Hi, we need one more module for our battery wiring row, for people who fit out boats, campers and off-grid cabins. It's a busbar module with a measuring shunt. It hangs on a flat wall between the battery module and the first distributor, carries plus and minus through, holds the main fuse in the plus, and reports current, voltage and state of charge over CAN. Banks are 12, 24 or 48 V, so call it 10 to 60 V. The row is rated 1000 A continuous, in lockers up to 40 °C, with 480 mm² of cable per pole on each side. Most customers will fit a 325 A fuse.

The neighbours are fixed. Plus and minus run 88 mm apart. On the left we bolt onto the battery module's M8 studs; on the right we take the distributor's tongues, 30 x 8 mm copper with M8 holes. Both joints meet 22 mm off the wall, 153 mm apart, with nuts done up to 14 N·m. Our housing gets 153 mm of wall width. Stay under 185 mm high, 60 mm deep without the cover, and 1.3 kg. Fuses come with M8 holes at 61 or 62 mm. We need two RJ45 network sockets, two RJ10s for distributors, and an alarm contact for 2 A at 30 V. The cover is a separate job: two M4 screws 127 mm apart, 43 mm off the wall, IP22 once it's on. The installer works from the front and changes the fuse with one spanner. Keep bare plus and minus bars 25 mm apart, and expect someone to lean on a loose connection end with 100 N, either way.

We mould plastic and press copper. It's a mid-priced product, 10,000 a year. Our moulds can have only one moving side, and assembly is by hand, so everything should go into the housing from the front.

**Design reasoning**

## What 1000 A and two fixed neighbours ask for

Coordinates run from the module's middle at the wall: x right, y up, z outward.

- Both joints meet at z = 22 mm. Our left ends lie on top of the neighbour's copper, and our right ends lie under the next tongue. Each pole must therefore drop one bar thickness, 8 mm, on its way through.
- A 30 x 8 mm bar gives 240 mm², or 4.2 A/mm² at 1000 A.
- Heat is the hard part. I estimate 60 W without the fuse, and bars about 80 K above the room: 120 °C in a 40 °C locker. At 325 A the rise is 80 x 0.325² = 8 K.
- One spanner means that the bolts may neither turn nor fall.

## Where the fuse, shunt and board go

| Choice | Taken | Alternative | Why it loses |
|---|---|---|---|
| Fuse | Across two legs turned inward from the plus bar | Fuse and lead studs in one row along the bar | The row needs 61.5 + 2 x 14 + 2 x 6 = 101.5 mm; between left collar and step there are 94.5 mm |
| Shunt | In the minus | In the plus | The measuring input would ride up to 60 V above the board's return |
| Board | Under the shunt bars | Below them on the wall | Even relaid 140 mm wide, its 56 cm² take 40 mm below the bars: about 183 mm high with the wall, some 18 mm more |
| Step in the bars | Pressed joggle | Milled from 16 mm copper | About half the metal becomes chips |
| Copper section | 8 mm throughout | Double thickness between the joints, to run cooler | Adds about 0.45 kg to 1.1 kg, against 1.3 |
| Shunt drop | 21 mV | 50 mV | 50 W in the element instead of 21 W |

The supply and fuse-sense leads get their own M6 studs, so changing a fuse doesn't disturb them. One lead reads each side of the fuse; a difference means that it has blown.

## Plus bars: a flat fuse seat beside a step

The fuse studs stand 61.5 mm apart, between the two fuse sizes. The legs are 23 mm wide, 184 mm². Outside the bolted joints, the tightest section runs from the input bar's inner corner past the M6 hole to the edge: 17.7 x 8 = 142 mm², 7.0 A/mm² over a short length.

On the output bar, the holding screw's head ends at x = 24.8 and the next tongue starts at x = 45. With an 8 mm inside radius, a 45° joggle runs from 27 to 44.9. The joggle cuts into the leg's width, so it fades out within about 9 mm along the leg's edge. The fuse seat stays flat and the copper needn't be slit.

One screw holds the input bar. On its boss alone, a push of 100 N on the loose end's tip, 53 mm away, would put about 120 MPa into the boss's foot if the soft collar carried nothing: little margin for this plastic. So the bar also lies on two hard rests moulded into the base, one between collar and boss, the other near the bar's inner end. Both reach through the deck to the wall. A push then pulls the screw with 100 x 42.5 / 10.5 = 405 N, a lift with 100 x 72 / 19 = 380 N, which is up to about 11 MPa in the boss. A low rib ties the rests to the boss and leaves 8 mm for air under the bar.

## Minus bars: 21 micro-ohm in 9 mm

The element is manganin, 9 mm long and 30 x 7 mm in section: 0.48 µΩ·m x 9 mm / 210 mm² = 21 µΩ. It is butt-welded by electron beam between two copper bars. The sense screws sit 6 mm from each weld, well away from the bolted joints. The sense rings lie directly on the copper, with the supply return's ring on top of one of them.

The 12 mm of copper between the screws and the welds adds about 0.9 µΩ, which changes with temperature, so the board must correct for it. Each finished module is calibrated against a reference shunt.

There is room for a gentler 40° joggle here. Holes are drilled after welding, so weld shrinkage can't shift the 153 mm between the joints.

## Bolts that hold still for one spanner

Each bolt stands head down in a hexagonal pocket under its bar. At 14 N·m an M8 head puts about 14,000 / (6 x 7.5) = 310 N on each corner, so the pocket has a wall of about 3 mm. The nut clamps metal to metal, with no plastic in the stack.

M8 x 30 suits all four places. It leaves 11.6 mm for the fuse's blade, and 3.6 mm of thread beyond the nut once a tongue is on. The fuse bolts reach z = 52; 40 mm bolts would reach 62, past the depth limit.

## A tray that breathes and insulates

Sixteen slots, about 13 cm² in all, let air in at the bottom edge; it leaves at the open top. The slots are 5.6 mm wide, too narrow for a finger. Vents and network windows share one wall, so one slide forms them all. The four wall fixings lie clear of the copper, where a screwdriver reaches them with the bars in place. ABS would soften at these temperatures, so the tray is glass-filled PBT.

## Pieces, materials and processes at 10,000 a year

| Piece | Material | Process | What it asks of the shape |
|---|---|---|---|
| Base | PBT-GF30 V0 | Injection moulding, one slide | Floors and side walls 2.5 mm, draft, bosses cored from the back |
| Plus bars | Copper ETP, tinned | Notched and cropped from strip, drilled; output bar joggled | Inside radius equal to the thickness |
| Shunt input bar | Copper ETP, tinned | Sawn, faced, welded, drilled, tapped | Square butt end |
| Shunt output bar | Copper ETP, tinned | Cropped, joggled, faced, welded, drilled, tapped | Square butt end |
| Shunt resistor | Manganin, lacquered | Sawn and faced | Plain block |
| Collars, tongue caps | Silicone | Injection moulding, one slide | Bore or pocket on the slide |
| Monitor board | FR4, 1.6 mm | Two layers, parts on top | Cut away round the bar bosses |

Bought: fasteners, M4 brass inserts, sockets, relay, choke, terminal block, sense connector, ring terminals and sleeves.

## Building it from the front

1. Weld the shunt, then finish and tin its bars. Push the collars onto both left-hand bars.
2. Solder the sockets and other parts to the board, with three leads.
3. Heat-set the cover inserts in the base.
4. Lower the board, slide it 1.5 mm into the windows and screw it down.
5. Drop in six bolts, lower the bars over them and fit five bar screws.
6. Fit the ring terminals, washers, nuts and sense screws; plug in the sense lead.
7. Calibrate, and pack with the caps.

## Check against the brief

| Target | Verdict |
|---|---|
| 1000 A at 40 °C, 480 mm² cables | Not met: bars about 120 °C, element 125 °C, tray good for about 130 °C, all before the fuse adds its heat; see below |
| 325 A fuse in normal use | To be tested: about 8 K rise in the bars, to which the fuse's own heat has still to be added |
| 10 to 60 V; current, voltage and charge over CAN | To be tested; the board is laid out for 9 to 70 V |
| Poles 88 mm apart; joints 22 mm off the wall, 153 mm apart | Met |
| Width 153 mm | Met: housing 152 mm |
| Height 185 mm, depth 60 mm | Met: about 165 and 52 mm |
| Mass 1.3 kg | Met by estimate until the bars grow: 1.1 kg, of which 0.70 kg is copper |
| Fuses at 61 and 62 mm | Met: studs at 61.5 mm, so 0.25 mm off at each hole; an 8.4 mm hole gives 0.2 mm and the bolt's pocket 0.15 mm |
| Sockets | Met: two RJ45, two RJ10 |
| Alarm 2 A at 30 V | Not shown: the relay's contact is for 3 A, but its rating at 30 V DC has to be confirmed for the part chosen |
| Cover screws | Met: M4, 127 mm apart at z = 43 |
| IP22 | To be tested with the cover |
| Boats and campers | To be tested: vibration and salt air |
| Front access, one spanner | Met for wall screws, nuts and fuse; the network plugs enter from below, which the buyer has yet to be asked about |
| Nuts at 14 N·m | To be tested on the hot pockets |
| Bare bars 25 mm apart | Met: 30.5 mm from leg to shunt bar |
| 100 N on a loose end | To be tested: up to 405 N on the left plus bar's one screw, at least 510 N on the right one's; see below |
| One moving side per mould; assembly from the front | Met |
| Mid-priced, 10,000 a year | Not costed |

Weak spots still open; the model still has the 8 mm bars with no added cooling surface:

- **Heat.** The 80 K rise is more than the usual 70 K. A fuse for 1000 A could add another 60 W, which the estimate leaves out. The network sockets sit 2.8 mm from the shunt bar, though in the incoming air. Doubling the bars' thickness saves at most 20 of the 39 W outside the element, so about 100 W remain with such a fuse, and it takes 0.45 kg, where 0.2 kg is left. Before release the bars need much more cooling surface as well as section, worked out with the fuse in place to stay within 70 K, and the buyer must first decide whether the 1.3 kg or the 1000 A gives way if both can't be kept.
- **Leaning on the plus end.** The rests take the bending off the screw boss, but one screw still has to hold up to 405 N in hot plastic. Its grip, and the deck round its boss, have to be tested both ways. The output bar also has one screw and ends 11 mm beyond it, so a lift on its right end pulls with at least 100 x 56.5 / 11 = 510 N: that bar needs a second screw.
- **Reversed battery.** The board's protection against it isn't shown here and is still to be tested.
- **Thin leads.** The AWG20 supply lead leaves the plus bar ahead of the main fuse, the fuse-sense lead behind it, and a short in either could burn it. Each needs a small fuse of its own at the stud, which isn't in the model yet.

design.py (build123d, millimetres) builds the pieces and their assembly, and ends with product, the parts list, where each made piece names the folder of its shop programs. Its other words: bodies: what moves as one, the first standing still; joins: how the copies of a body hold; joints: a tree, each at 0 in the pose drawn; stops: copies that meet at the end of a range; order: each copy with the way it comes from, and how far; show: about six seconds of the product at work; stands: false if it is held, hung or bolted down; mounted: what a wall, door or bench holds; comes_out: pulls right out; beside: lies by the product; yearly: how many are made in a year; spec: the ratings, loads, sizes and flows of such a product; tools: tool points with their payload; harnesses: wires and cables with their ends, holds and runs, cut to length.

FILE: design.py
"""Battery shunt busbar module, 1000 A, open as for fitting its fuse: without cover and fuse."""
from math import cos, radians, sin, tan

from build123d import *


# Bars. Like the base and the board, they have their origin under the module's middle.
BAR_W, BAR_T, BAR_Z = 30, 8, 22
BAR_TOP, PAD_Z = BAR_Z + BAR_T, BAR_Z - BAR_T
PLUS_Y, MINUS_Y = 48, -40
TONGUE_END, PAD_END = -108, 67
LINK_X, MODULE_PITCH = 55, 153
TONGUE_X = LINK_X - MODULE_PITCH
GAP_X, GAP_W = -11.5, 44
LEG_W, LEG_END = 23, 5.5
FUSE_X, FUSE_Y, FUSE_PITCH = -12.25, 17.5, 61.5  # strip holder 61, studs M8: takes fuses made for 61 and for 62
TAP_Y, TAP_PITCH = 39.5, 54  # studs M6 for the supply lead and the fuse sense lead
# Joggles: start, inside radius, slope. The positive one ends where the next module's tongue begins.
PLUS_JOG, MINUS_JOG = (27, 8, 45), (21.5, 8, 40)
JOG_RUN_OUT, LEG_ROOT_R = 15, 4  # the positive joggle fades out along the leg, whose root is rounded against tearing
SHUNT_X, SHUNT_L, SENSE_PITCH = -16, 9, 21
ELEMENT_T = 7  # manganin, 210 mm2 over 9 mm: 21 micro-ohm, 21 mV at 1000 A
M8_HOLE, M6_HOLE, SCREW_HOLE, SENSE_THREAD = 8.5, 6.4, 4, 4
TONGUE_HOLE, TONGUE_SINK = 9, 10  # the tongues are lugs M8

PLUS_TONGUE, MINUS_TONGUE = (TONGUE_X, PLUS_Y), (TONGUE_X, MINUS_Y)
PLUS_LINK, MINUS_LINK = (LINK_X, PLUS_Y), (LINK_X, MINUS_Y)
FUSE_IN, FUSE_OUT = [(FUSE_X + s * FUSE_PITCH / 2, FUSE_Y) for s in (-1, 1)]
TAP_IN, TAP_OUT = [(GAP_X + s * TAP_PITCH / 2, TAP_Y) for s in (-1, 1)]
SENSE_IN, SENSE_OUT = [(SHUNT_X + s * SENSE_PITCH / 2, MINUS_Y) for s in (-1, 1)]
GAP_IN, GAP_OUT = GAP_X - GAP_W / 2, GAP_X + GAP_W / 2
LEG_ROOT = (GAP_OUT + LEG_W, PLUS_Y - BAR_W / 2)
SHUNT_IN, SHUNT_OUT = SHUNT_X - SHUNT_L / 2, SHUNT_X + SHUNT_L / 2
PLUS_IN_SCREWS, PLUS_OUT_SCREWS = [(-55, 55)], [(21.5, 55)]
SHUNT_IN_SCREWS, SHUNT_OUT_SCREWS = [(-55, -31), (-42.5, -48)], [(9, -51)]
BAR_SCREWS = PLUS_IN_SCREWS + PLUS_OUT_SCREWS + SHUNT_IN_SCREWS + SHUNT_OUT_SCREWS

# Fasteners, by thread
HEX = {8: 13, 6: 10}
HEAD_H, NUT_H, BOLT_L = {8: 5.3, 6: 4}, {8: 6.8, 6: 5.2}, {8: 30, 6: 25}
WASHER = {8: (8.4, 16, 1.6), 6: (6.4, 12, 1.6), 4: (4.3, 9, 0.8)}  # ISO 7089: bore, outside, thickness
SPRING = {8: (8.2, 14.8, 2), 6: (6.2, 11.8, 1.6), 4: (4.2, 7.6, 0.9)}  # DIN 127 B, pressed flat
BAR_SCREW, BOARD_SCREW, SENSE_SCREW = (3.5, 19, 6.6, 2.9), (3, 8, 5.7, 2.5), (SENSE_THREAD, 10, 8, 3.1)
INSERT_D, INSERT_KNURL, INSERT_L, INSERT_PROUD = 5.6, 6.3, 8, 0.5  # heat-set insert M4: body, over the knurls, length
INSERT_HOLE = 5.7  # as moulded, at its mouth: the knurls melt 0.6 to 0.75 into it
M8_STUDS = [(*FUSE_IN, BAR_Z), (*FUSE_OUT, BAR_Z), (*PLUS_LINK, PAD_Z), (*MINUS_LINK, PAD_Z)]
M6_STUDS = [(*TAP_IN, BAR_Z), (*TAP_OUT, BAR_Z)]

# Base; outlines are right halves
WALL, RIB, DRAFT, WALL_DRAFT = 2.5, 1.8, 0.6, 2
DECK, RIM, LIP_H, LIP_W, LIP_ENDS = 6.5, 26, 2, 1.2, (-67.5, 72.5)
UNDER = DECK - WALL
SIDE, FRONT, BACK, SIDE_END = 73, -75, 73.5, 74.5
INSIDE, SKIRT_BACK = SIDE - WALL, 70
CORNER = [(50, FRONT), (51.5, -80.5), (56, -80.5), (76, -70), (76, -64.5), (SIDE, -64.5)]
CORNER_R = 1.5
CORNER_ROOM = [(49, -74), (49, -72), (53, -72), (53.5, -78), (55.5, -78), (INSIDE, -70)]
EAR, EAR_H = [(SIDE, SIDE_END), (53, 85), (53, BACK)], 9
EAR_ROOM = [(INSIDE, 73), (55.5, 81), (55.5, 71), (52, 71), (52, 90)]
BACK_ROOM = [(53.5, -72), (55, -77), (73, -68.5), (73, -67), (69.5, -67), (69.5, 72.5), (56.5, 79.5), (56.5, SKIRT_BACK)]
BACK_RIB_Y = -15
GUIDE_X, GUIDES = 67.5, [(-72, -61), (68.5, 75)]
NOTCH_W, NOTCH_Z = 34.5, 20.5
CHANNEL_W, CHANNEL_END = 32, 15
EJECTOR_PADS, EJECTOR_D = [(13.5, 66), (-31, 28), (5, 10)], 6
VENT_WALL_W, VENT_WALL_H, VENT_WALL_T, VENT_FACE = 101, 46.5, 3.4, -76
VENTS, VENT_PITCH, VENT_W, VENT_H, VENT_ROWS, VENT_EDGE = 10, 9.4, 5.6, 16, (16.5, 35), 0.8
WINDOW_X, WINDOW_W, WINDOW_H, WINDOW_Z = [-3 * VENT_PITCH, -VENT_PITCH], 16.6, 12.6, 17.8
POST_X, POST_D, POST_H, POST_RECESS = 63.5, 11.6, 43, 8
FENCE_END, FENCE_H, FENCE_T, FENCE_SLOTS, FENCE_SLOT_W, FENCE_SLOT_Z = 38, 40, 2.4, (42.5, 53), 2.8, 32
FORK_AT, FORK_ANGLE, FORK_W, FORK_H, FORK_SLOT_W = (62.5, -73.2), 28, 9, 37.5, 3.8
GUSSET_H, GUSSET_ANGLE = 29, 125
WALL_HOLES, WALL_HOLE_D = [(GAP_X, 62), (40.5, 22)], 6.5
WALL_SLOT, WALL_SLOT_AT, WALL_SLOT_PITCH, WELL_RIM = (11, 5), (-45, -62), 85.5, 3
POCKET_PLAY, PEDESTAL_WALL = 0.15, {8: 3.2, 6: 2.2}
SPRUE_AT, SPRUE_D = (GAP_X, 3), 4.4
BAR_BOSS_D, BAR_PILOT, BOARD_BOSS_D, BOARD_PILOT = 7.8, 3, 6.6, 2.5
PLUS_RESTS, REST_L, REST_RIB_TOP = [(-65.5, 55), (-36, 55)], 12, 14  # either side of the positive input bar's screw

# Board and what stands on it
BOARD_Z, BOARD_T, BOARD_HOLE, BOARD_R = 9, 1.6, 3.2, 1  # solder tails of 3.6 stay 0.5 off the deck
BOARD_TOP = BOARD_Z + BOARD_T
BOARD_OUTLINE = [(35, 6), (-35, 6), (-35, -8), (-55, -8), (-55, -25), (-37, -25), (-37, -71.5), (1, -71.5), (1, -45),
                 (15, -45), (15, -52), (36, -52), (36, -26), (60, -26), (60, -8), (35, -8)]  # under the shunt
BOARD_SCREWS = [(31, 2), (-31, 2), (-15, -48), (30, -46)]
BOARD_RESTS = [(-46, -23.5), (52, -24.5), (-19, -63.5), (-9.5, 3.5), (5.5, 3.5)]
RJ45_MOUTH, RJ10_MOUTH = 11.9, 7.9  # modular jacks: 8P8C to IEC 60603-7, and 4P4C
RJ45_BODY, RJ45_Y = (15.6, 13, 16), -73.8  # on the wall they hang below the shunt, in the air that the vents let in
RJ10_BODY, RJ10_AT, RJ10_TURNS = (12, 15.5, 16), [(-45, -15), (52, -15)], (0, 180)
RJ45_PEGS, RJ10_PEGS = (5.8, 11.43, 3.2), (-3, 7.6, 2.4)  # place, spacing and hole of the jacks' pegs
RED_PAD, BLACK_PAD, WHITE_PAD = (-25, 3.5), (-16, -12.5), (9.5, 3.5)
SENSE_HEADER, PIN_PITCH, HEADER_H, PLUG_BODY = (2.5, -20), 2.54, 3.2, (8.6, 4.8, 13)
CHOKE_AT, CHOKE_D, CHOKE_H, CHOKE_FLANGE, CHOKE_HUB = (-30, -12.3), 9, 14, 2.5, 4.5
RELAY_AT, RELAY_BODY = (-5.3, -5.5), (20, 5, 12.5)
TERMINAL_AT, TERMINAL_BODY, TERMINAL_PITCH = (-2, 2.2), (10, 7.6, 10), 5

# Collars and caps
COLLAR_L, COLLAR_W, COLLAR_H, COLLAR_R = 18, 38, 15, 4
COLLAR_NECK, COLLAR_FLANGE, COLLAR_BAND = (34, 11), 2.5, 6.5
COLLAR_BORE, COLLAR_LEAD_IN = (BAR_W - 0.8, BAR_T - 0.4), 1  # stretched over the bar
CAP_L, CAP_WALL, CAP_ARC, CAP_X = 25, 2, 9, -125
CAP_MOUTH, CAP_TAPER = (BAR_W + 0.2, BAR_T + 0.2), 1.5  # the pocket narrows to 1 under the bar

# Ring terminals: stud, height of the seat, way of the barrel
RING_T, SLEEVE_FROM, SLEEVE_L, SHRINK_L, BARREL_Z = 0.8, 7.5, 10, 14, 2.4
RING_PLACES = [(TAP_IN, BAR_TOP, 205), (TAP_OUT, BAR_TOP, -20), (SENSE_IN, BAR_TOP + RING_T, 180),  # red, white and black lead
               (SENSE_IN, BAR_TOP, 95), (SENSE_OUT, BAR_TOP, -12)]  # green and orange lead: the sense rings lie on the shunt itself

UP = (Align.CENTER, Align.CENTER, Align.MIN)
DOWN = (Align.CENTER, Align.CENTER, Align.MAX)


def level(z):
    return Plane.XY.offset(z)


def both_sides(half):
    """An outline from its right half."""
    return [*half, *[(-x, y) for x, y in reversed(half)]]


def sunk(outline, top, bottom, draft, rounded=()):
    """A prism that has the outline at its top and narrows downward."""
    with BuildPart(mode=Mode.PRIVATE) as prism:
        with BuildSketch() as plan:
            Polygon(*outline, align=None)
            for corner in rounded:
                fillet(plan.vertices().sort_by_distance(corner)[0], CORNER_R)
        extrude(amount=top - bottom, taper=draft)
        mirror(about=level(top / 2), mode=Mode.REPLACE)
    return prism.part


def tray_body():
    return sunk(both_sides(CORNER + EAR), RIM, 0, WALL_DRAFT, rounded=both_sides(CORNER[1:4]))


def vent_wall():
    with BuildPart(mode=Mode.PRIVATE) as wall:
        with BuildSketch(), Locations((0, VENT_FACE + VENT_WALL_T / 2)):
            Rectangle(VENT_WALL_W, VENT_WALL_T)
        extrude(amount=VENT_WALL_H, taper=DRAFT)
        fillet(wall.edges().group_by(Axis.Z)[-1].filter_by(Axis.Y), 3)
        fillet(wall.edges().group_by(Axis.Z)[-1].sort_by(Axis.Y)[0], VENT_EDGE)
    return wall.part


def wall_fixings(z, margin):
    """The two holes and two crossed slots for the wall screws, widened all round by margin."""
    with BuildSketch(level(z), mode=Mode.PRIVATE) as fixings:
        with Locations(*WALL_HOLES):
            Circle(WALL_HOLE_D / 2 + margin)
        for shift, turn in ((0, 90), (WALL_SLOT_PITCH, 0)):
            with Locations(Pos(shift) * Pos(WALL_SLOT_AT)):
                SlotOverall(WALL_SLOT[0] + 2 * margin, WALL_SLOT[1] + 2 * margin, rotation=turn)
    return fixings.sketch


def cored(places, z, depth, d):
    """Drafted blind holes, d across at their mouths on level z; a negative depth goes down."""
    with BuildSketch(level(z)) as mouths, Locations(*places):
        Circle(d / 2)
    extrude(mouths.sketch, depth, taper=DRAFT, mode=Mode.SUBTRACT)


def gusset(foot, tip):
    """A sloping rib along x that stands on the deck."""
    with BuildPart(mode=Mode.PRIVATE) as rib:
        for z, reach, thickness in ((DECK, foot, RIB), (GUSSET_H, tip, RIB - 0.6)):
            with BuildSketch(level(z)):
                Rectangle(reach, thickness, align=(Align.MIN, Align.CENTER))
        loft(ruled=True)
    return rib.part


def open_slot(plane, width, radius, reach):
    """A drafted slot with round corners, from the plane's origin up through the top of a wall."""
    with BuildSketch(plane) as slot:
        Polygon(*both_sides([(width / 2, 0), (width / 2 + 0.3, 9)]), align=None)
        fillet(slot.vertices().group_by(Axis.Y)[0], radius)
    extrude(slot.sketch, reach, both=True, mode=Mode.SUBTRACT)


def side_fittings():
    """What stands along the right wall: cover post, lead fence, cable fork, guide ribs and the rim's lip."""
    with BuildPart(mode=Mode.PRIVATE) as side:
        with BuildSketch(level(DECK)), Locations((POST_X, 0)):
            Circle(POST_D / 2)
        extrude(amount=POST_H - DECK, taper=DRAFT)
        with BuildSketch(level(DECK)), Locations(((FENCE_END + POST_X) / 2, 0)):
            Rectangle(POST_X - FENCE_END, FENCE_T)
        extrude(amount=FENCE_H - DECK, taper=DRAFT)
        for x in FENCE_SLOTS:
            open_slot(Plane.XZ.shift_origin((x, 0, FENCE_SLOT_Z)), FENCE_SLOT_W, 1.3, 2)
        with BuildSketch(level(DECK)), Locations(FORK_AT):
            Rectangle(FORK_W, FENCE_T, rotation=FORK_ANGLE)
        extrude(amount=FORK_H - DECK, taper=DRAFT)
        open_slot(Plane(Pos(*FORK_AT, FENCE_SLOT_Z) * Rot(Z=FORK_ANGLE) * Rot(X=90)), FORK_SLOT_W, 1.8, 2)
        for way in (-1, 1):
            add(gusset(5, 0.8).moved(Location((FENCE_END + 1.4, 0, 0), way * 90)))
            add(gusset(POST_D / 2 + 1.7, POST_D / 2 - 0.6).moved(Location((POST_X, 0, 0), way * GUSSET_ANGLE)))
        with BuildSketch(level(DECK)):
            for start, end in GUIDES:
                with Locations((GUIDE_X, (start + end) / 2)):
                    Rectangle(RIB, end - start)
            with Locations((INSIDE - 2, 0)):  # ties the post to the wall
                Rectangle(5, 5)
        extrude(amount=RIM - DECK, taper=DRAFT)
        with BuildSketch(level(RIM)), Locations((INSIDE, LIP_ENDS[0])):
            Rectangle(LIP_W, LIP_ENDS[1] - LIP_ENDS[0], align=Align.MIN)
        extrude(amount=LIP_H, taper=WALL_DRAFT)
    return side.part


def make_base():
    with BuildPart() as base:
        # Tray with a raised deck, open at the back between two low ears
        add(tray_body())
        add(sunk(both_sides(CORNER_ROOM + EAR_ROOM), RIM, DECK, WALL_DRAFT), mode=Mode.SUBTRACT)
        fillet(base.edges().filter_by_position(Axis.Z, DECK - 0.1, DECK + 0.1).sort_by(SortBy.LENGTH)[-2:], 1)
        above_ears = [(GUIDE_X, SKIRT_BACK - 1), (GUIDE_X, SIDE_END), (80, SIDE_END), (80, 90)]
        add(sunk(both_sides(above_ears), RIM, EAR_H, WALL_DRAFT), mode=Mode.SUBTRACT)
        with BuildSketch():
            Polygon(*both_sides(BACK_ROOM), align=None)
            with Locations((GAP_X, CHANNEL_END - WALL)):
                Rectangle(CHANNEL_W + 2 * WALL, BACK, align=(Align.CENTER, Align.MIN), mode=Mode.SUBTRACT)
            with Locations((0, BACK_RIB_Y)):
                Rectangle(2 * SIDE, RIB, mode=Mode.SUBTRACT)
        extrude(amount=UNDER, taper=WALL_DRAFT, mode=Mode.SUBTRACT)
        cored(EJECTOR_PADS, DECK, -0.3, EJECTOR_D)

        # Sunken channel between the positive bars
        x0, x1 = GAP_X - CHANNEL_W / 2, GAP_X + CHANNEL_W / 2
        add(sunk([(x0, CHANNEL_END), (x1, CHANNEL_END), (x1, 80), (x0, 80)], DECK, UNDER, 15), mode=Mode.SUBTRACT)
        with BuildSketch(), Locations((x0, CHANNEL_END)):
            Rectangle(CHANNEL_W, SKIRT_BACK - CHANNEL_END, align=Align.MIN)
        extrude(amount=UNDER - WALL, taper=WALL_DRAFT, mode=Mode.SUBTRACT)

        # Vent wall: two rows of slots, four of which give way to the network windows
        add(vent_wall())
        columns = [(k - (VENTS - 1) / 2) * VENT_PITCH for k in range(VENTS)]
        vents = [(x, VENT_ROWS[1]) for x in columns] + [(x, VENT_ROWS[0]) for x in columns[:1] + columns[5:]]
        face = Plane((0, VENT_FACE, 0), x_dir=(1, 0, 0), z_dir=(0, -1, tan(radians(DRAFT))))
        with BuildSketch(face), Locations(*vents):
            SlotOverall(VENT_H, VENT_W, rotation=90)
        extrude(amount=-VENT_WALL_T, taper=WALL_DRAFT, mode=Mode.SUBTRACT)
        outside = base.faces().filter_by(face).sort_by(SortBy.AREA)[-1]
        chamfer([edge for mouth in outside.inner_wires() for edge in mouth.edges()], VENT_EDGE)
        with BuildSketch(face), Locations(*[(x, WINDOW_Z) for x in WINDOW_X]):
            Rectangle(WINDOW_W, WINDOW_H)
        extrude(amount=-VENT_WALL_T, taper=1, mode=Mode.SUBTRACT)

        # Side walls, notched for this module's collars and its neighbour's
        fittings = side_fittings()
        add(fittings)
        mirror(fittings, Plane.YZ)
        for x in (-SIDE, SIDE):
            for y in (PLUS_Y, MINUS_Y):
                open_slot(Plane.YZ.offset(x).shift_origin((x, y, NOTCH_Z)), NOTCH_W, 2, WALL + 1)
        posts = [(-POST_X, 0), (POST_X, 0)]
        cored(posts, POST_H, -INSERT_PROUD, POST_RECESS)
        cored(posts, POST_H, -INSERT_L - 1, INSERT_HOLE)
        cored(posts, POST_H, RIM + 2 - POST_H, 4.8)  # room for the cover screw's tip
        cored(posts, UNDER, RIM - UNDER - 0.5, POST_D - 2 * WALL)

        # Hollow pedestals; their hexagon pockets, which keep the bolts from turning
        for d, studs in ((8, M8_STUDS), (6, M6_STUDS)):
            pocket = HEX[d] / 2 + POCKET_PLAY
            for x, y, top in studs:
                floor = top - HEAD_H[d] - 2 * POCKET_PLAY
                with BuildSketch(level(DECK)) as foot, Locations((x, y)):
                    RegularPolygon(pocket + PEDESTAL_WALL[d], 6, major_radius=False)
                    fillet(foot.vertices(), 4)
                extrude(amount=top - DECK, taper=DRAFT)
                for z0, z1, taper in ((floor, top, -DRAFT), (UNDER, floor - WALL, DRAFT)):
                    with BuildSketch(level(z0)), Locations((x, y)):
                        RegularPolygon(pocket, 6, major_radius=False)
                    extrude(amount=z1 - z0, taper=taper, mode=Mode.SUBTRACT)

        # Rests under the positive input bar, through the deck to the wall, and the low rib that ties them to its boss
        for z, height, draft in ((0, UNDER, -WALL_DRAFT), (DECK, BAR_Z - DECK, DRAFT)):
            with BuildSketch(level(z)), Locations(*PLUS_RESTS):
                Rectangle(RIB, REST_L)
            extrude(amount=height, taper=draft)
        with BuildSketch(level(DECK)), Locations(PLUS_RESTS[0]):
            Rectangle(PLUS_RESTS[1][0] - PLUS_RESTS[0][0], RIB, align=(Align.MIN, Align.CENTER))
        extrude(amount=REST_RIB_TOP - DECK, taper=DRAFT)

        # Bosses for the bars, cored from the back
        with BuildSketch(level(DECK)), Locations(*BAR_SCREWS):
            Circle(BAR_BOSS_D / 2)
        extrude(amount=BAR_Z - DECK, taper=DRAFT)
        cored(BAR_SCREWS, BAR_Z, BAR_T - BAR_SCREW[1] - 1, BAR_PILOT)
        cored(BAR_SCREWS, UNDER, 4, BAR_BOSS_D / 2)

        # Bosses for the board, and rests under its sockets and its screw terminal
        with Locations(*[(*at, DECK) for at in BOARD_SCREWS]):
            Cone(BOARD_BOSS_D / 2 + 0.1, BOARD_BOSS_D / 2, BOARD_Z - DECK, align=UP)
            Cone(BOARD_BOSS_D / 2 - 0.1, BOARD_BOSS_D / 2 + 0.1, DECK, align=DOWN)
        cored(BOARD_SCREWS, BOARD_Z, -7, BOARD_PILOT)
        with Locations(*[(*at, DECK) for at in BOARD_RESTS]):
            Cone(1.3, 1.2, BOARD_Z - DECK, align=UP)

        # Wells for the wall screws
        extrude(wall_fixings(0, WELL_RIM + WALL), UNDER, taper=-WALL_DRAFT)
        extrude(wall_fixings(WALL, WELL_RIM), DECK - WALL, taper=-WALL_DRAFT, mode=Mode.SUBTRACT)
        extrude(wall_fixings(0, 0), WALL, taper=-WALL_DRAFT, mode=Mode.SUBTRACT)

        # Stub of the sprue in the hollow back
        with BuildSketch(), Locations(SPRUE_AT):
            Circle(SPRUE_D / 2)
        extrude(amount=UNDER, taper=-WALL_DRAFT)
    return base.part


def joggled_strip(x0, y, start, inside, slope):
    """Flat bar from x0 to the pad's end, which steps down one thickness from start on."""
    run = BAR_T / tan(radians(slope))
    with BuildPart(mode=Mode.PRIVATE) as strip:
        with BuildSketch(Plane.XZ.offset(-y)):
            with BuildLine():
                for z, radii in ((BAR_T, (inside + BAR_T, inside)), (0, (inside, inside + BAR_T))):
                    knee = start + radii[0] * tan(radians(slope / 2))
                    FilletPolyline((x0, z), (knee, z), (knee + run, z - BAR_T), (PAD_END, z - BAR_T), radius=radii)
                Line((x0, 0), (x0, BAR_T))
                Line((PAD_END, 0), (PAD_END, -BAR_T))
            make_face()
        extrude(amount=BAR_W / 2, both=True)
    return strip.part


def flat_strip(x0, x1, y0, y1):
    with BuildPart(mode=Mode.PRIVATE) as strip:
        with BuildSketch(), Locations((x0, y0)):
            Rectangle(x1 - x0, y1 - y0, align=Align.MIN)
        extrude(amount=BAR_T)
    return strip.part


def make_plus_input_bar():
    with BuildPart() as bar:
        add(flat_strip(TONGUE_END, GAP_IN, PLUS_Y - BAR_W / 2, PLUS_Y + BAR_W / 2))
        add(flat_strip(GAP_IN - LEG_W, GAP_IN, LEG_END, PLUS_Y - BAR_W / 2))
        for d, places in ((TONGUE_HOLE, [PLUS_TONGUE]), (M8_HOLE, [FUSE_IN]), (M6_HOLE, [TAP_IN]), (SCREW_HOLE, PLUS_IN_SCREWS)):
            with Locations(*places):
                Hole(d / 2)
    return bar.part


def plus_output_form():
    """The pressed form without its notch: the joggle runs out in a cone, so the fuse's seat stays flat."""
    x, y = LEG_ROOT
    strip, apron = joggled_strip(GAP_OUT, PLUS_Y, *PLUS_JOG), flat_strip(GAP_OUT, PAD_END, LEG_END, y)
    bent, flat = strip.faces().sort_by(Axis.Y)[0], apron.faces().sort_by(Axis.Y)[-1]
    with BuildPart(mode=Mode.PRIVATE) as form:
        add([strip, apron])
        for step, z, mode in ((bent - flat, 0, Mode.ADD), (flat - bent, BAR_T, Mode.SUBTRACT)):
            loft([step.face(), Vertex(x + LEG_ROOT_R, y - JOG_RUN_OUT, z)], mode=mode)
    return form.part


def make_plus_output_bar():
    with BuildPart() as bar:
        add(plus_output_form())
        with BuildSketch(), Locations(LEG_ROOT):
            RectangleRounded(2 * BAR_W, 2 * BAR_W, LEG_ROOT_R, align=(Align.MIN, Align.MAX))
        extrude(amount=2 * BAR_T, both=True, mode=Mode.SUBTRACT)
        for d, places in ((M8_HOLE, [FUSE_OUT, PLUS_LINK]), (M6_HOLE, [TAP_OUT]), (SCREW_HOLE, PLUS_OUT_SCREWS)):
            with Locations(*places):
                Hole(d / 2)
    return bar.part


def make_shunt_input_bar():
    with BuildPart() as bar:
        add(flat_strip(TONGUE_END, SHUNT_IN, MINUS_Y - BAR_W / 2, MINUS_Y + BAR_W / 2))
        with Locations((*MINUS_TONGUE, BAR_T)):
            CounterSinkHole(TONGUE_HOLE / 2, TONGUE_SINK / 2, counter_sink_angle=90)
        for d, places in ((SENSE_THREAD, [SENSE_IN]), (SCREW_HOLE, SHUNT_IN_SCREWS)):
            with Locations(*places):
                Hole(d / 2)
    return bar.part


def make_shunt_output_bar():
    with BuildPart() as bar:
        add(joggled_strip(SHUNT_OUT, MINUS_Y, *MINUS_JOG))
        for d, places in ((M8_HOLE, [MINUS_LINK]), (SENSE_THREAD, [SENSE_OUT]), (SCREW_HOLE, SHUNT_OUT_SCREWS)):
            with Locations(*places):
                Hole(d / 2)
    return bar.part


def make_element():
    with BuildPart() as element:
        Box(SHUNT_L, BAR_W, ELEMENT_T)
    return element.part


def make_collar():
    """As moulded, unstretched. One groove sits in this module's wall, the other in its neighbour's."""
    with BuildPart() as collar:
        with BuildSketch(Plane.YZ):
            RectangleRounded(*COLLAR_NECK, 2)
        extrude(amount=COLLAR_L / 2, both=True)
        flange = (COLLAR_L - COLLAR_FLANGE) / 2
        for x, length in ((-flange, COLLAR_FLANGE), (0, COLLAR_BAND), (flange, COLLAR_FLANGE)):
            with BuildPart() as rib:
                with BuildSketch(Plane.YZ.offset(x)):
                    RectangleRounded(COLLAR_W, COLLAR_H, COLLAR_R)
                extrude(amount=length / 2, both=True)
                fillet(rib.faces().filter_by(Axis.X).edges(), 0.8)
        Box(COLLAR_L, *COLLAR_BORE, mode=Mode.SUBTRACT)
        chamfer(collar.faces().sort_by(Axis.X)[-1].inner_wires()[0].edges(), COLLAR_LEAD_IN)
    return collar.part


def make_cap():
    """Open at x = 0; it is pushed over a tongue that has no neighbour."""
    with BuildPart() as cap:
        with BuildSketch(Plane.YZ):
            RectangleRounded(BAR_W + 2 * CAP_WALL, BAR_T + 2 * CAP_WALL, 3)
        extrude(amount=-CAP_L)
        fillet(cap.faces().sort_by(Axis.X)[0].edges(), 1.5)
        with BuildSketch(Plane.YZ):
            Rectangle(*CAP_MOUTH)
        extrude(amount=CAP_WALL - CAP_L, taper=CAP_TAPER, mode=Mode.SUBTRACT)
        with BuildSketch(level(BAR_T / 2 + CAP_WALL)):  # curved groove
            Circle(CAP_ARC + 0.4)
            Circle(CAP_ARC - 0.4, mode=Mode.SUBTRACT)
        extrude(amount=-0.4, mode=Mode.SUBTRACT)
    return cap.part


def make_board():
    with BuildPart() as board:
        with BuildSketch() as outline:
            Polygon(*BOARD_OUTLINE, align=None)
            fillet(outline.vertices(), BOARD_R)
            with Locations(*BOARD_SCREWS):
                Circle(BOARD_HOLE / 2, mode=Mode.SUBTRACT)
            with Locations(*[(x, RJ45_Y + RJ45_PEGS[0]) for x in WINDOW_X]), GridLocations(RJ45_PEGS[1], 0, 2, 1):
                Circle(RJ45_PEGS[2] / 2, mode=Mode.SUBTRACT)
            with Locations(*[Location(at, turn) * Pos(RJ10_PEGS[0]) for at, turn in zip(RJ10_AT, RJ10_TURNS)]):
                with GridLocations(0, RJ10_PEGS[1], 1, 2):
                    Circle(RJ10_PEGS[2] / 2, mode=Mode.SUBTRACT)
        extrude(amount=BOARD_T)
    return board.part


def jack_mouth(plane, width):
    """The stepped opening of a modular jack, its latch toward the plane's -y."""
    with BuildSketch(plane) as mouth, Locations((0, 4.8)):
        for w, h in ((width, 6.9), (min(6.3, width - 2), 8.5), (min(4.1, width - 4.5), 9.8)):
            Rectangle(w, h, align=(Align.CENTER, Align.MAX))
    extrude(mouth.sketch, -13, mode=Mode.SUBTRACT)


def make_network_contacts():
    """The eight contact wires, where they lie in the socket's roof."""
    with BuildPart() as contacts:
        with Locations((0, 10.5, RJ45_BODY[1])), GridLocations(1.02, 0, 8, 1):
            Box(0.7, 9, 0.4, align=DOWN)
    return contacts.part


def make_network_socket():
    width, height, depth = RJ45_BODY
    contacts = make_network_contacts()
    with BuildPart() as socket:
        with BuildSketch(Plane.YZ):
            Polygon((0, 1.4), (2.5, 1.4), (2.5, 0), (depth, 0), (depth, height), (0, height), align=None)
        extrude(amount=width / 2, both=True)
        jack_mouth(Plane.XZ.shift_origin((0, 0, 7.1)), RJ45_MOUTH)
        with Locations((0, 2.5, height)), GridLocations(width, 0, 2, 1):  # panel stops
            Box(2.4, 2, height - 2, align=DOWN)
        add(contacts, mode=Mode.SUBTRACT)
    return socket.part


def make_distributor_socket():
    width, length, height = RJ10_BODY
    with BuildPart() as socket:
        Box(length, width, height, align=UP)
        jack_mouth(Plane((0, 0, height), x_dir=(0, -1, 0)), RJ10_MOUTH)
        with Locations((0, 0, height - 4)), GridLocations(0, width, 1, 2):  # panel stops
            Box(length - 2, 1.6, 2)
        with Locations((length / 2, 0, 2)), GridLocations(0, 2, 1, 4):  # channels of the contact wires
            Box(2, 1, height - 4, align=UP, mode=Mode.SUBTRACT)
    return socket.part


def make_choke_core():
    with BuildPart() as core:
        Cylinder(CHOKE_HUB / 2, CHOKE_H, align=UP)
        with Locations((0, 0, 0), (0, 0, CHOKE_H - CHOKE_FLANGE)):
            Cylinder(CHOKE_D / 2, CHOKE_FLANGE, align=UP)
        fillet(core.edges().sort_by(Axis.Z)[-1], 0.5)
    return core.part


def make_choke_turns():
    with BuildPart() as turns:
        Cylinder(CHOKE_D / 2 - 0.4, CHOKE_H - 2 * CHOKE_FLANGE, align=UP)
        Hole(CHOKE_HUB / 2)
    return turns.part


def make_relay():
    with BuildPart() as relay:
        Box(*RELAY_BODY, align=UP)
        chamfer(relay.edges().group_by(Axis.Z)[-1], 0.3)
    return relay.part


def make_terminal_block():
    """Two ways, screws on top, wire entries toward +y."""
    width, depth, height = TERMINAL_BODY
    heads = make_terminal_heads()
    with BuildPart() as terminal:
        Box(width, depth, height, align=UP)
        with Locations((0, 0, height)), GridLocations(TERMINAL_PITCH, 0, 2, 1):
            Hole(1.6, 3)
        add(heads, mode=Mode.SUBTRACT)
        with Locations((0, depth / 2, 3.5)), GridLocations(TERMINAL_PITCH, 0, 2, 1):
            Box(3, 10, 3.5, mode=Mode.SUBTRACT)
    return terminal.part


def make_terminal_heads():
    with BuildPart() as heads:
        with Locations((0, 0, TERMINAL_BODY[2] - 0.5)), GridLocations(TERMINAL_PITCH, 0, 2, 1):
            Cylinder(1.8, 2.5, align=DOWN)
            Box(0.6, 3.6, 0.8, align=DOWN, mode=Mode.SUBTRACT)
    return heads.part


def make_sense_header():
    width, depth, _ = PLUG_BODY
    with BuildPart() as header:
        Box(width, depth, HEADER_H, align=UP)
        with Locations((0, -depth / 2 - 0.4)):  # friction lock
            Box(2 * PIN_PITCH, 0.8, 11.5, align=UP)
        with GridLocations(PIN_PITCH, 0, 3, 1):
            Box(0.64, 0.64, HEADER_H + 7.5, align=UP)
    return header.part


def make_sense_plug():
    with BuildPart() as plug:
        Box(*PLUG_BODY, align=UP)
        with GridLocations(PIN_PITCH, 0, 3, 1):
            Box(0.6, 0.6, 8, align=UP, mode=Mode.SUBTRACT)
        with Locations((0, 0, PLUG_BODY[2])), GridLocations(PIN_PITCH, 0, 3, 1):
            Box(1.9, 3, 4, align=DOWN, mode=Mode.SUBTRACT)
    return plug.part


def hexagon(d, height):
    """A bolt's head or a nut's blank, chamfered on both faces."""
    with BuildPart(mode=Mode.PRIVATE) as blank:
        Cylinder(HEX[d] * 0.58, height, align=UP)
        chamfer(blank.edges().filter_by(GeomType.CIRCLE), HEX[d] * 0.07)
        with BuildSketch():
            RegularPolygon(HEX[d] / 2, 6, major_radius=False)
        extrude(amount=height, mode=Mode.INTERSECT)
    return blank.part


def make_bolt(d):
    with BuildPart() as bolt:
        Cylinder(d / 2, BOLT_L[d], align=DOWN)
        chamfer(bolt.edges().sort_by(Axis.Z)[0], 0.6)
        add(hexagon(d, HEAD_H[d]))
    return bolt.part


def make_nut(d):
    with BuildPart() as nut:
        add(hexagon(d, NUT_H[d]))
        Hole(d / 2)
    return nut.part


def make_washer(bore, outside, thickness, split=False):
    with BuildPart() as washer:
        Cylinder(outside / 2, thickness, align=UP)
        Hole(bore / 2)
        if split:
            Box(outside, 0.6, thickness, align=(Align.MIN, Align.CENTER, Align.MIN), mode=Mode.SUBTRACT)
    return washer.part


def make_screw(d, length, head_d, head_h):
    """Pan head with a cross recess."""
    with BuildPart() as screw:
        Cylinder(head_d / 2, head_h, align=UP)
        fillet(screw.edges().sort_by(Axis.Z)[-1], head_h * 0.55)
        Cylinder(d / 2, length, align=DOWN)
        for plane in (Plane.XZ, Plane.YZ):
            with BuildSketch(plane):
                Polygon(*both_sides([(0.5, head_h * 0.3), (d / 2, head_h)]), align=None)
            extrude(amount=0.4, both=True, mode=Mode.SUBTRACT)
    return screw.part


def make_insert():
    with BuildPart() as insert:
        Cylinder(INSERT_D / 2, INSERT_L, align=DOWN)
        Cylinder(INSERT_KNURL / 2, INSERT_PROUD, align=DOWN)
        CounterSinkHole(2, 2.5, counter_sink_angle=90)
    return insert.part


def make_ring(d):
    """A crimp ring terminal, its barrel along x, closed on the strands."""
    with BuildPart() as ring:
        with BuildSketch():
            Circle(d / 2 + 2.5)
            Rectangle(SLEEVE_FROM - 0.5, 3.4, align=(Align.MIN, Align.CENTER))
            Circle(WASHER[d][0] / 2, mode=Mode.SUBTRACT)
        extrude(amount=RING_T)
        with BuildSketch(Plane.YZ.offset(SLEEVE_FROM - 1.3)), Locations((0, BARREL_Z)):
            Circle(1.9)
        extrude(amount=6)
    return ring.part


def make_sleeve():
    """The terminal's insulation, flattened and twice dented by the crimp."""
    with BuildPart() as sleeve:
        with BuildSketch(Plane.YZ.offset(SLEEVE_FROM)), Locations((0, BARREL_Z)):
            RectangleRounded(6, 4.6, 1.8)
        extrude(amount=SLEEVE_L)
        with BuildSketch(*[Plane.YZ.offset(SLEEVE_FROM + x) for x in (2.5, 6.5)]), Locations((0, BARREL_Z)):
            Rectangle(7, 5)
            SlotOverall(5.2, 4.3, mode=Mode.SUBTRACT)
        extrude(amount=1, mode=Mode.SUBTRACT)
        add(make_ring(4), mode=Mode.SUBTRACT)
    return sleeve.part


def make_shrink():
    """Heat-shrink tube over a bare terminal's barrel and its lead."""
    with BuildPart() as shrink:
        with BuildSketch(level(BARREL_Z)), Locations((SLEEVE_FROM, 0)):
            Polygon((0, 0), (SHRINK_L, 0), (SHRINK_L, 1.4), (7, 1.4), (5, 2.3), (0, 2.3), align=None)
        revolve(axis=Axis((0, 0, BARREL_Z), (1, 0, 0)))
        add(make_ring(4), mode=Mode.SUBTRACT)
    return shrink.part


def ring_place(stud, z, turn):
    return Location((*stud, z), turn)


def on_bar(stud, height):
    """A place on a stud, height above its bar's top face."""
    x, y, z = stud
    return Pos(x, y, z + BAR_T + height)


if __name__ == "__main__":
    collar, cap, insert = make_collar(), make_cap(), make_insert()
    rj45, rj45_contacts, rj10 = make_network_socket(), make_network_contacts(), make_distributor_socket()
    bolt, nut = {d: make_bolt(d) for d in HEX}, {d: make_nut(d) for d in HEX}
    washer = {d: make_washer(*WASHER[d]) for d in WASHER}
    spring = {d: make_washer(*SPRING[d], split=True) for d in SPRING}
    bar_screw, board_screw, sense_screw = make_screw(*BAR_SCREW), make_screw(*BOARD_SCREW), make_screw(*SENSE_SCREW)
    ring, sleeve, shrink = {d: make_ring(d) for d in (6, 4)}, make_sleeve(), make_shrink()
    head_down = Rot(X=180)
    sense_seats = [Pos(*SENSE_IN, BAR_TOP + 2 * RING_T), Pos(*SENSE_OUT, BAR_TOP + RING_T)]
    assembly = Compound(children=[
        Location() * make_base(),  # Base-1
        *[Pos(x, 0, POST_H) * insert for x in (-POST_X, POST_X)],  # Cover insert
        Pos(Z=BAR_Z) * make_plus_input_bar(),  # Positive input bar-1
        Pos(Z=BAR_Z) * make_plus_output_bar(),  # Positive output bar-1
        Pos(Z=BAR_Z) * make_shunt_input_bar(),  # Shunt input bar-1
        Pos(Z=BAR_Z) * make_shunt_output_bar(),  # Shunt output bar-1
        Pos(SHUNT_X, MINUS_Y, BAR_Z + ELEMENT_T / 2) * make_element(),  # Shunt resistor-1
        Pos(-MODULE_PITCH / 2, PLUS_Y, RIM) * collar,  # Red collar-1
        Pos(-MODULE_PITCH / 2, MINUS_Y, RIM) * collar,  # Black collar-1
        Pos(CAP_X, PLUS_Y, BAR_T / 2 + CAP_WALL) * cap,  # Red cap-1
        Pos(CAP_X, MINUS_Y, BAR_T / 2 + CAP_WALL) * cap,  # Black cap-1
        Pos(Z=BOARD_Z) * make_board(),  # Monitor board-1
        *[Pos(x, RJ45_Y, BOARD_TOP) * rj45 for x in WINDOW_X],  # Network socket
        *[Pos(x, RJ45_Y, BOARD_TOP) * rj45_contacts for x in WINDOW_X],  # Network socket wires
        *[Location((*at, BOARD_TOP), turn) * rj10 for at, turn in zip(RJ10_AT, RJ10_TURNS)],  # Distributor socket
        Pos(*CHOKE_AT, BOARD_TOP) * make_choke_core(),  # Choke core-1
        Pos(*CHOKE_AT, BOARD_TOP + CHOKE_FLANGE) * make_choke_turns(),  # Choke turns-1
        Pos(*RELAY_AT, BOARD_TOP) * make_relay(),  # Alarm relay-1
        Pos(*TERMINAL_AT, BOARD_TOP) * make_terminal_block(),  # Alarm terminal-1
        Pos(*TERMINAL_AT, BOARD_TOP) * make_terminal_heads(),  # Alarm terminal clamps-1
        Pos(*SENSE_HEADER, BOARD_TOP) * make_sense_header(),  # Sense header-1
        Pos(*SENSE_HEADER, BOARD_TOP + HEADER_H) * make_sense_plug(),  # Sense plug-1
        *[Pos(*at, BOARD_TOP) * board_screw for at in BOARD_SCREWS],  # Board screw
        *[Pos(*at, BAR_TOP) * bar_screw for at in BAR_SCREWS],  # Bar screw
        *[Pos(stud) * head_down * bolt[8] for stud in M8_STUDS],  # Bolt M8
        *[on_bar(stud, 0) * washer[8] for stud in M8_STUDS],  # Washer M8
        *[on_bar(stud, WASHER[8][2]) * spring[8] for stud in M8_STUDS],  # Lock washer M8
        *[on_bar(stud, WASHER[8][2] + SPRING[8][2]) * nut[8] for stud in M8_STUDS],  # Nut M8
        *[Pos(stud) * head_down * bolt[6] for stud in M6_STUDS],  # Bolt M6
        *[on_bar(stud, RING_T) * washer[6] for stud in M6_STUDS],  # Washer M6
        *[on_bar(stud, RING_T + WASHER[6][2]) * spring[6] for stud in M6_STUDS],  # Lock washer M6
        *[on_bar(stud, RING_T + WASHER[6][2] + SPRING[6][2]) * nut[6] for stud in M6_STUDS],  # Nut M6
        *[seat * washer[4] for seat in sense_seats],  # Washer M4
        *[seat * Pos(Z=WASHER[4][2]) * spring[4] for seat in sense_seats],  # Lock washer M4
        *[seat * Pos(Z=WASHER[4][2] + SPRING[4][2]) * sense_screw for seat in sense_seats],  # Sense screw
        *[ring_place(*at) * ring[6] for at in RING_PLACES[:2]],  # Ring terminal M6
        *[ring_place(*at) * ring[4] for at in RING_PLACES[2:]],  # Ring terminal M4
        *[ring_place(*at) * sleeve for at in RING_PLACES[:3]],  # Terminal sleeve
        *[ring_place(*at) * shrink for at in RING_PLACES[3:]],  # Shrink sleeve
    ])


def copies(name, count):
    return [f"{name}-{k + 1}" for k in range(count)]


def from_above(*names):
    return {"put": list(names), "from": [0, 0, 1], "travel": 60}


def along_x(name, way):
    return {"put": [name], "from": [way, 0, 0], "travel": 45}


def heading(turn):
    return [cos(radians(turn)), sin(radians(turn)), 0]


def crimp(k, bar):
    """The end of a lead where it leaves the sleeve of ring terminal k."""
    stud, z, turn = RING_PLACES[k]
    reach = SLEEVE_FROM + (SLEEVE_L if k < 3 else SHRINK_L)  # the lead runs on into the barrel
    at = Vector(*stud, z + BARREL_Z) + Vector(heading(turn)) * reach
    return {"on": bar, "drawn": SLEEVES[k], "by": "ring M6" if k < 2 else "ring M4", "at": list(at), "out": heading(turn)}


def lead(name, ring_end, pad, net, wire, amps, way):
    return {"name": name, "ends": {"bar": ring_end, "board": {"board": "Monitor board-1", "ref": pad, "out": [0, 0, 1], "after": "Monitor board-1"}},
            "runs": [["bar", *way, "board"]], "wires": [[net, "bar.1", "board.1", wire, amps]]}


RINGS = copies("Ring terminal M6", 2) + copies("Ring terminal M4", 3)
SLEEVES = copies("Terminal sleeve", 3) + copies("Shrink sleeve", 2)
SOLDERED = [*copies("Network socket", 2), *copies("Distributor socket", 2), "Choke core-1", "Alarm relay-1", "Alarm terminal-1", "Sense header-1"]
NUTS = ["fuse nut in", "fuse nut out", "plus link nut", "minus link nut"]
TINNED = {"material": "copper ETP", "finish": "tin"}
product = {
    "name": "Battery shunt busbar module 1000 A",
    "yearly": 10000,
    "pieces": {
        # At 1000 A the bars reach about 105 C, too hot for the usual ABS, TPE and PVC
        "Base": {"folder": "base", "material": "PBT-GF30 V0", "finish": "#2b2c30 plastic"},
        "Positive input bar": {"folder": "plus_input_bar", **TINNED},
        "Positive output bar": {"folder": "plus_output_bar", **TINNED},
        "Shunt input bar": {"folder": "shunt_input_bar", **TINNED},
        "Shunt output bar": {"folder": "shunt_output_bar", **TINNED},
        "Shunt resistor": {"folder": "element", "material": "manganin copper alloy", "finish": "#38363a paint"},
        "Red collar": {"folder": "collar", "material": "silicone", "finish": "#f0303a plastic"},
        "Black collar": {"folder": "collar", "material": "silicone", "finish": "#303034 plastic"},
        "Red cap": {"folder": "cap", "material": "silicone", "finish": "#f0303a plastic"},
        "Black cap": {"folder": "cap", "material": "silicone", "finish": "#303034 plastic"},
        "Monitor board": {"folder": "board", "material": "FR4", "finish": "green"},
        "Network socket": {"bought": "RJ45 jack 8P8C, side entry", "material": "PBT-GF30 V0", "finish": "black plastic", "grams": 3},
        "Network socket wires": {"bought": "RJ45 jack 8P8C, side entry", "material": "phosphor bronze", "finish": "tin"},
        "Distributor socket": {"bought": "RJ10 jack 4P4C, top entry", "material": "PBT-GF30 V0", "finish": "black plastic", "grams": 2.5},
        "Choke core": {"bought": "drum choke 68 uH 1 A", "material": "ferrite", "finish": "#28282a plastic", "grams": 2},
        "Choke turns": {"bought": "drum choke 68 uH 1 A", "material": "copper", "finish": "copper", "grams": 1.5},
        "Alarm relay": {"bought": "slim board relay, coil 5 V, contact 3 A", "material": "PBT-GF30 V0", "finish": "white plastic", "grams": 3},
        "Alarm terminal": {"bought": "board terminal block, 2 ways at 5 mm", "material": "PA6 V0", "finish": "#4a4f58 plastic"},
        "Alarm terminal clamps": {"bought": "board terminal block, 2 ways at 5 mm", "material": "cold-heading steel C10C", "finish": "zinc steel"},
        "Sense header": {"bought": "KK 254 header, 3 ways", "material": "PA6 V0", "finish": "#e6cfa5 plastic"},
        "Sense plug": {"bought": "KK 254 crimp housing, 3 ways", "material": "PA6 V0", "finish": "#e6cfa5 plastic"},
        "Cover insert": {"bought": f"heat-set insert M4 x {INSERT_L}, {INSERT_KNURL} over the knurls", "material": "brass C360", "finish": "brass",
                         "threads": [{"male": False, "d": 4, "pitch": 0.7, "from": [0, 0, 0], "to": [0, 0, -INSERT_L]}]},
        "Board screw": {"bought": "TAPPING 3x8", "finish": "zinc steel"},
        "Bar screw": {"bought": "TAPPING 3.5x19", "finish": "zinc steel"},
        "Sense screw": {"bought": "ISO7045 M4x10", "finish": "stainless steel"},
        **{f"Bolt M{d}": {"bought": f"ISO4017 M{d}x{BOLT_L[d]}", "finish": "stainless steel"} for d in HEX},
        **{f"Nut M{d}": {"bought": f"ISO4032 M{d}", "finish": "stainless steel"} for d in HEX},
        **{f"Washer M{d}": {"bought": f"ISO7089 M{d}", "finish": "stainless steel"} for d in WASHER},
        **{f"Lock washer M{d}": {"bought": f"lock washer DIN 127 B {d}", "material": "phosphor bronze", "finish": "copper"} for d in SPRING},
        **{f"Ring terminal M{d}": {"bought": f"crimp ring terminal M{d}", **TINNED, "grams": 0.8} for d in (6, 4)},
        "Terminal sleeve": {"bought": "insulating sleeve for crimp terminals", "material": "PVDF", "finish": "#e61e4b plastic", "grams": 0.2},
        "Shrink sleeve": {"bought": "heat-shrink sleeve 4.8 x 14", "material": "PVDF", "finish": "black plastic", "grams": 0.1},
    },
    "joins": [
        ["Shunt resistor-1", "Shunt input bar-1", "weld"],  # butt welds by electron beam
        ["Shunt resistor-1", "Shunt output bar-1", "weld"],
        *[[name, "Base-1", "press"] for name in copies("Cover insert", 2)],  # heat-set: the plastic melts into their knurls
        *[[name, "Monitor board-1", "solder"] for name in SOLDERED],  # by pins through the board
        ["Sense plug-1", "Sense header-1", "press"],  # sprung contacts and a friction lock, parted by hand
        ["Red collar-1", "Positive input bar-1", "press"], ["Black collar-1", "Shunt input bar-1", "press"],  # stretched on
        *[[sleeve, ring, "crimp"] for sleeve, ring in zip(SLEEVES, RINGS)],  # the two black sleeves are shrunk on
    ],
    "bodies": {"module": ["Base-1"], **{body: [name] for body, name in zip(NUTS, copies("Nut M8", 4))}},
    "joints": [{"name": body, "type": "screw", "on": "module", "moves": body, "at": stud, "axis": [0, 0, 1], "pitch": 1.25,
                "range": [0, 15 * 360], "comes_out": True} for body, stud in zip(NUTS, M8_STUDS)],
    "stops": [{"joint": body, "at": 0, "between": [f"Nut M8-{k + 1}", f"Lock washer M8-{k + 1}"]} for k, body in enumerate(NUTS)],
    "order": [
        {"group": "shunt", "steps": [{"put": ["Shunt resistor-1"]}, along_x("Shunt input bar-1", -1), along_x("Shunt output bar-1", 1),
                                     along_x("Black collar-1", -1)]},
        {"group": "plus input", "steps": [{"put": ["Positive input bar-1"]}, along_x("Red collar-1", -1)]},
        {"group": "board", "steps": [{"put": ["Monitor board-1"]}, from_above("Choke core-1", "Choke turns-1"),
                                     *[from_above(f"Network socket-{k}", f"Network socket wires-{k}") for k in (1, 2)],
                                     from_above("Alarm terminal-1", "Alarm terminal clamps-1"),
                                     from_above(*copies("Distributor socket", 2), "Alarm relay-1", "Sense header-1")]},
        # Terminals, sleeves and plug are on their leads, and three leads soldered to the board, before they go in
        *[{"group": f"lug {k + 1}", "steps": [{"put": [RINGS[k]]}, {"put": [SLEEVES[k]], "from": heading(turn), "travel": 10}]}
          for k, (_, _, turn) in enumerate(RING_PLACES)],
        {"put": ["Base-1"]},
        from_above(*copies("Cover insert", 2)),
        {"put": ["@board"], "path": [[0, 1.5, 0], [0, 0, 50]]},
        from_above(*copies("Board screw", 4)),
        from_above(*copies("Bolt M8", 4), *copies("Bolt M6", 2)),
        from_above("@shunt"), from_above("@plus input"), from_above("Positive output bar-1"),
        from_above(*copies("Bar screw", 5)),
        *[from_above(f"@lug {k}") for k in (1, 2, 4, 5, 3)],
        from_above(*copies("Washer M8", 4), *copies("Washer M6", 2), *copies("Washer M4", 2)),
        from_above(*copies("Lock washer M8", 4), *copies("Lock washer M6", 2), *copies("Lock washer M4", 2)),
        from_above(*copies("Nut M6", 2), *copies("Sense screw", 2), "Sense plug-1"),
        from_above(*copies("Nut M8", 4)),
        from_above("Red cap-1", "Black cap-1"),
    ],
    "harnesses": [
        lead("Supply lead", crimp(0, "Positive input bar-1"), "J1", "BAT", "AWG20 silicone red", 0.2,
             [76, [-60, 23, 29], [-59, 14, 22], [-53, 7, 19.5], [-44, 3.6, 21], [-30, 3.5, 25]]),
        lead("Fuse sense lead", crimp(1, "Positive output bar-1"), "J3", "LOAD", "AWG20 silicone white", 0.01,
             [103, [44, 32, 32], [53, 22, 28], [46, 7, 24], [30, 2, 23], [13, 2, 21]]),
        lead("Return lead", crimp(2, "Shunt input bar-1"), "J2", "GND", "AWG20 silicone black", 0.2,
             [70, [-49, -33, 34], [-44, -23, 34], [-33, -14, 31], [-21, -11, 26]]),
        {"name": "Shunt sense pair",
         "ends": {"plug": {"board": "Monitor board-1", "ref": "J4", "drawn": "Sense plug-1", "by": "KK 3", "out": [0, 0, 1]},
                  "battery": crimp(3, "Shunt input bar-1"),
                  "load": crimp(4, "Shunt output bar-1")},
         "runs": [["battery", 64, [-22, -13, 33], [-8, -15, 32], [5, -16, 34], [5, -20, 27], "plug"],
                  ["load", 69, [25, -38, 33], [22, -25, 35], [8, -21, 36], [2, -20, 28], "plug"]],
         "wires": [["SHUNT_BAT", "battery.1", "plug.3", "AWG22 silicone green", 0.01], ["SHUNT_LOAD", "load.1", "plug.2", "AWG22 silicone orange", 0.01]]},
    ],
    "show": [{"move": {"fuse nut in": 2880, "fuse nut out": 2880}, "seconds": 2.5},
             {"move": {"fuse nut in": 0, "fuse nut out": 0}, "seconds": 2}, {"light": True, "seconds": 1.5}],
    "stands": False, "mounted": ["Base-1"], "beside": ["Red cap-1", "Black cap-1"],
    # Loss and temperature are without the installer's fuse, whose rating (325 A as a rule) sets the current in use.
    # It runs on 9 to 70 V DC, and the fault current is what that fuse breaks
    "spec": {"volts": 48, "amps": 1000, "hz": 0, "ka": 2.5, "watts_lost": 60, "cooling": "AN", "grams": 1100, "size": [None, 166, 52],
             "hot": {"Shunt resistor-1": 110},  # worked out for 1000 A in a room at 25 C, with 480 mm2 of cable on each side
             "loads": [*[{"joint": body, "newton_metres": 14} for body in NUTS],
                       *[{"on": bar, "newtons": 100, "way": [0, 0, way], "at": [*at, BAR_TOP]} for way in (-1, 1)
                         for bar, at in (("Positive input bar-1", PLUS_TONGUE), ("Shunt input bar-1", MINUS_TONGUE))]],
             "swap": {"pull": [0, 0, 1], "grip": "Base-1", "live": False, "tools": True,
                      "release": "plugs, link nuts, the next module (its tongues lie on the pads) and wall screws"},
             "mates": [["Bolt M8-1", "strip holder 61"],
                       ["Bolt M8-3", "stud M8", [*PLUS_LINK, BAR_Z], [0, 0, 1]], ["Bolt M8-4", "stud M8", [*MINUS_LINK, BAR_Z], [0, 0, 1]],
                       ["Positive input bar-1", "lug M8", [*PLUS_TONGUE, BAR_Z], [0, 0, -1]],
                       ["Shunt input bar-1", "lug M8", [*MINUS_TONGUE, BAR_Z], [0, 0, -1]],
                       *[[name, "RJ45"] for name in copies("Network socket", 2)],
                       *[[name, "RJ10"] for name in copies("Distributor socket", 2)]]},
}
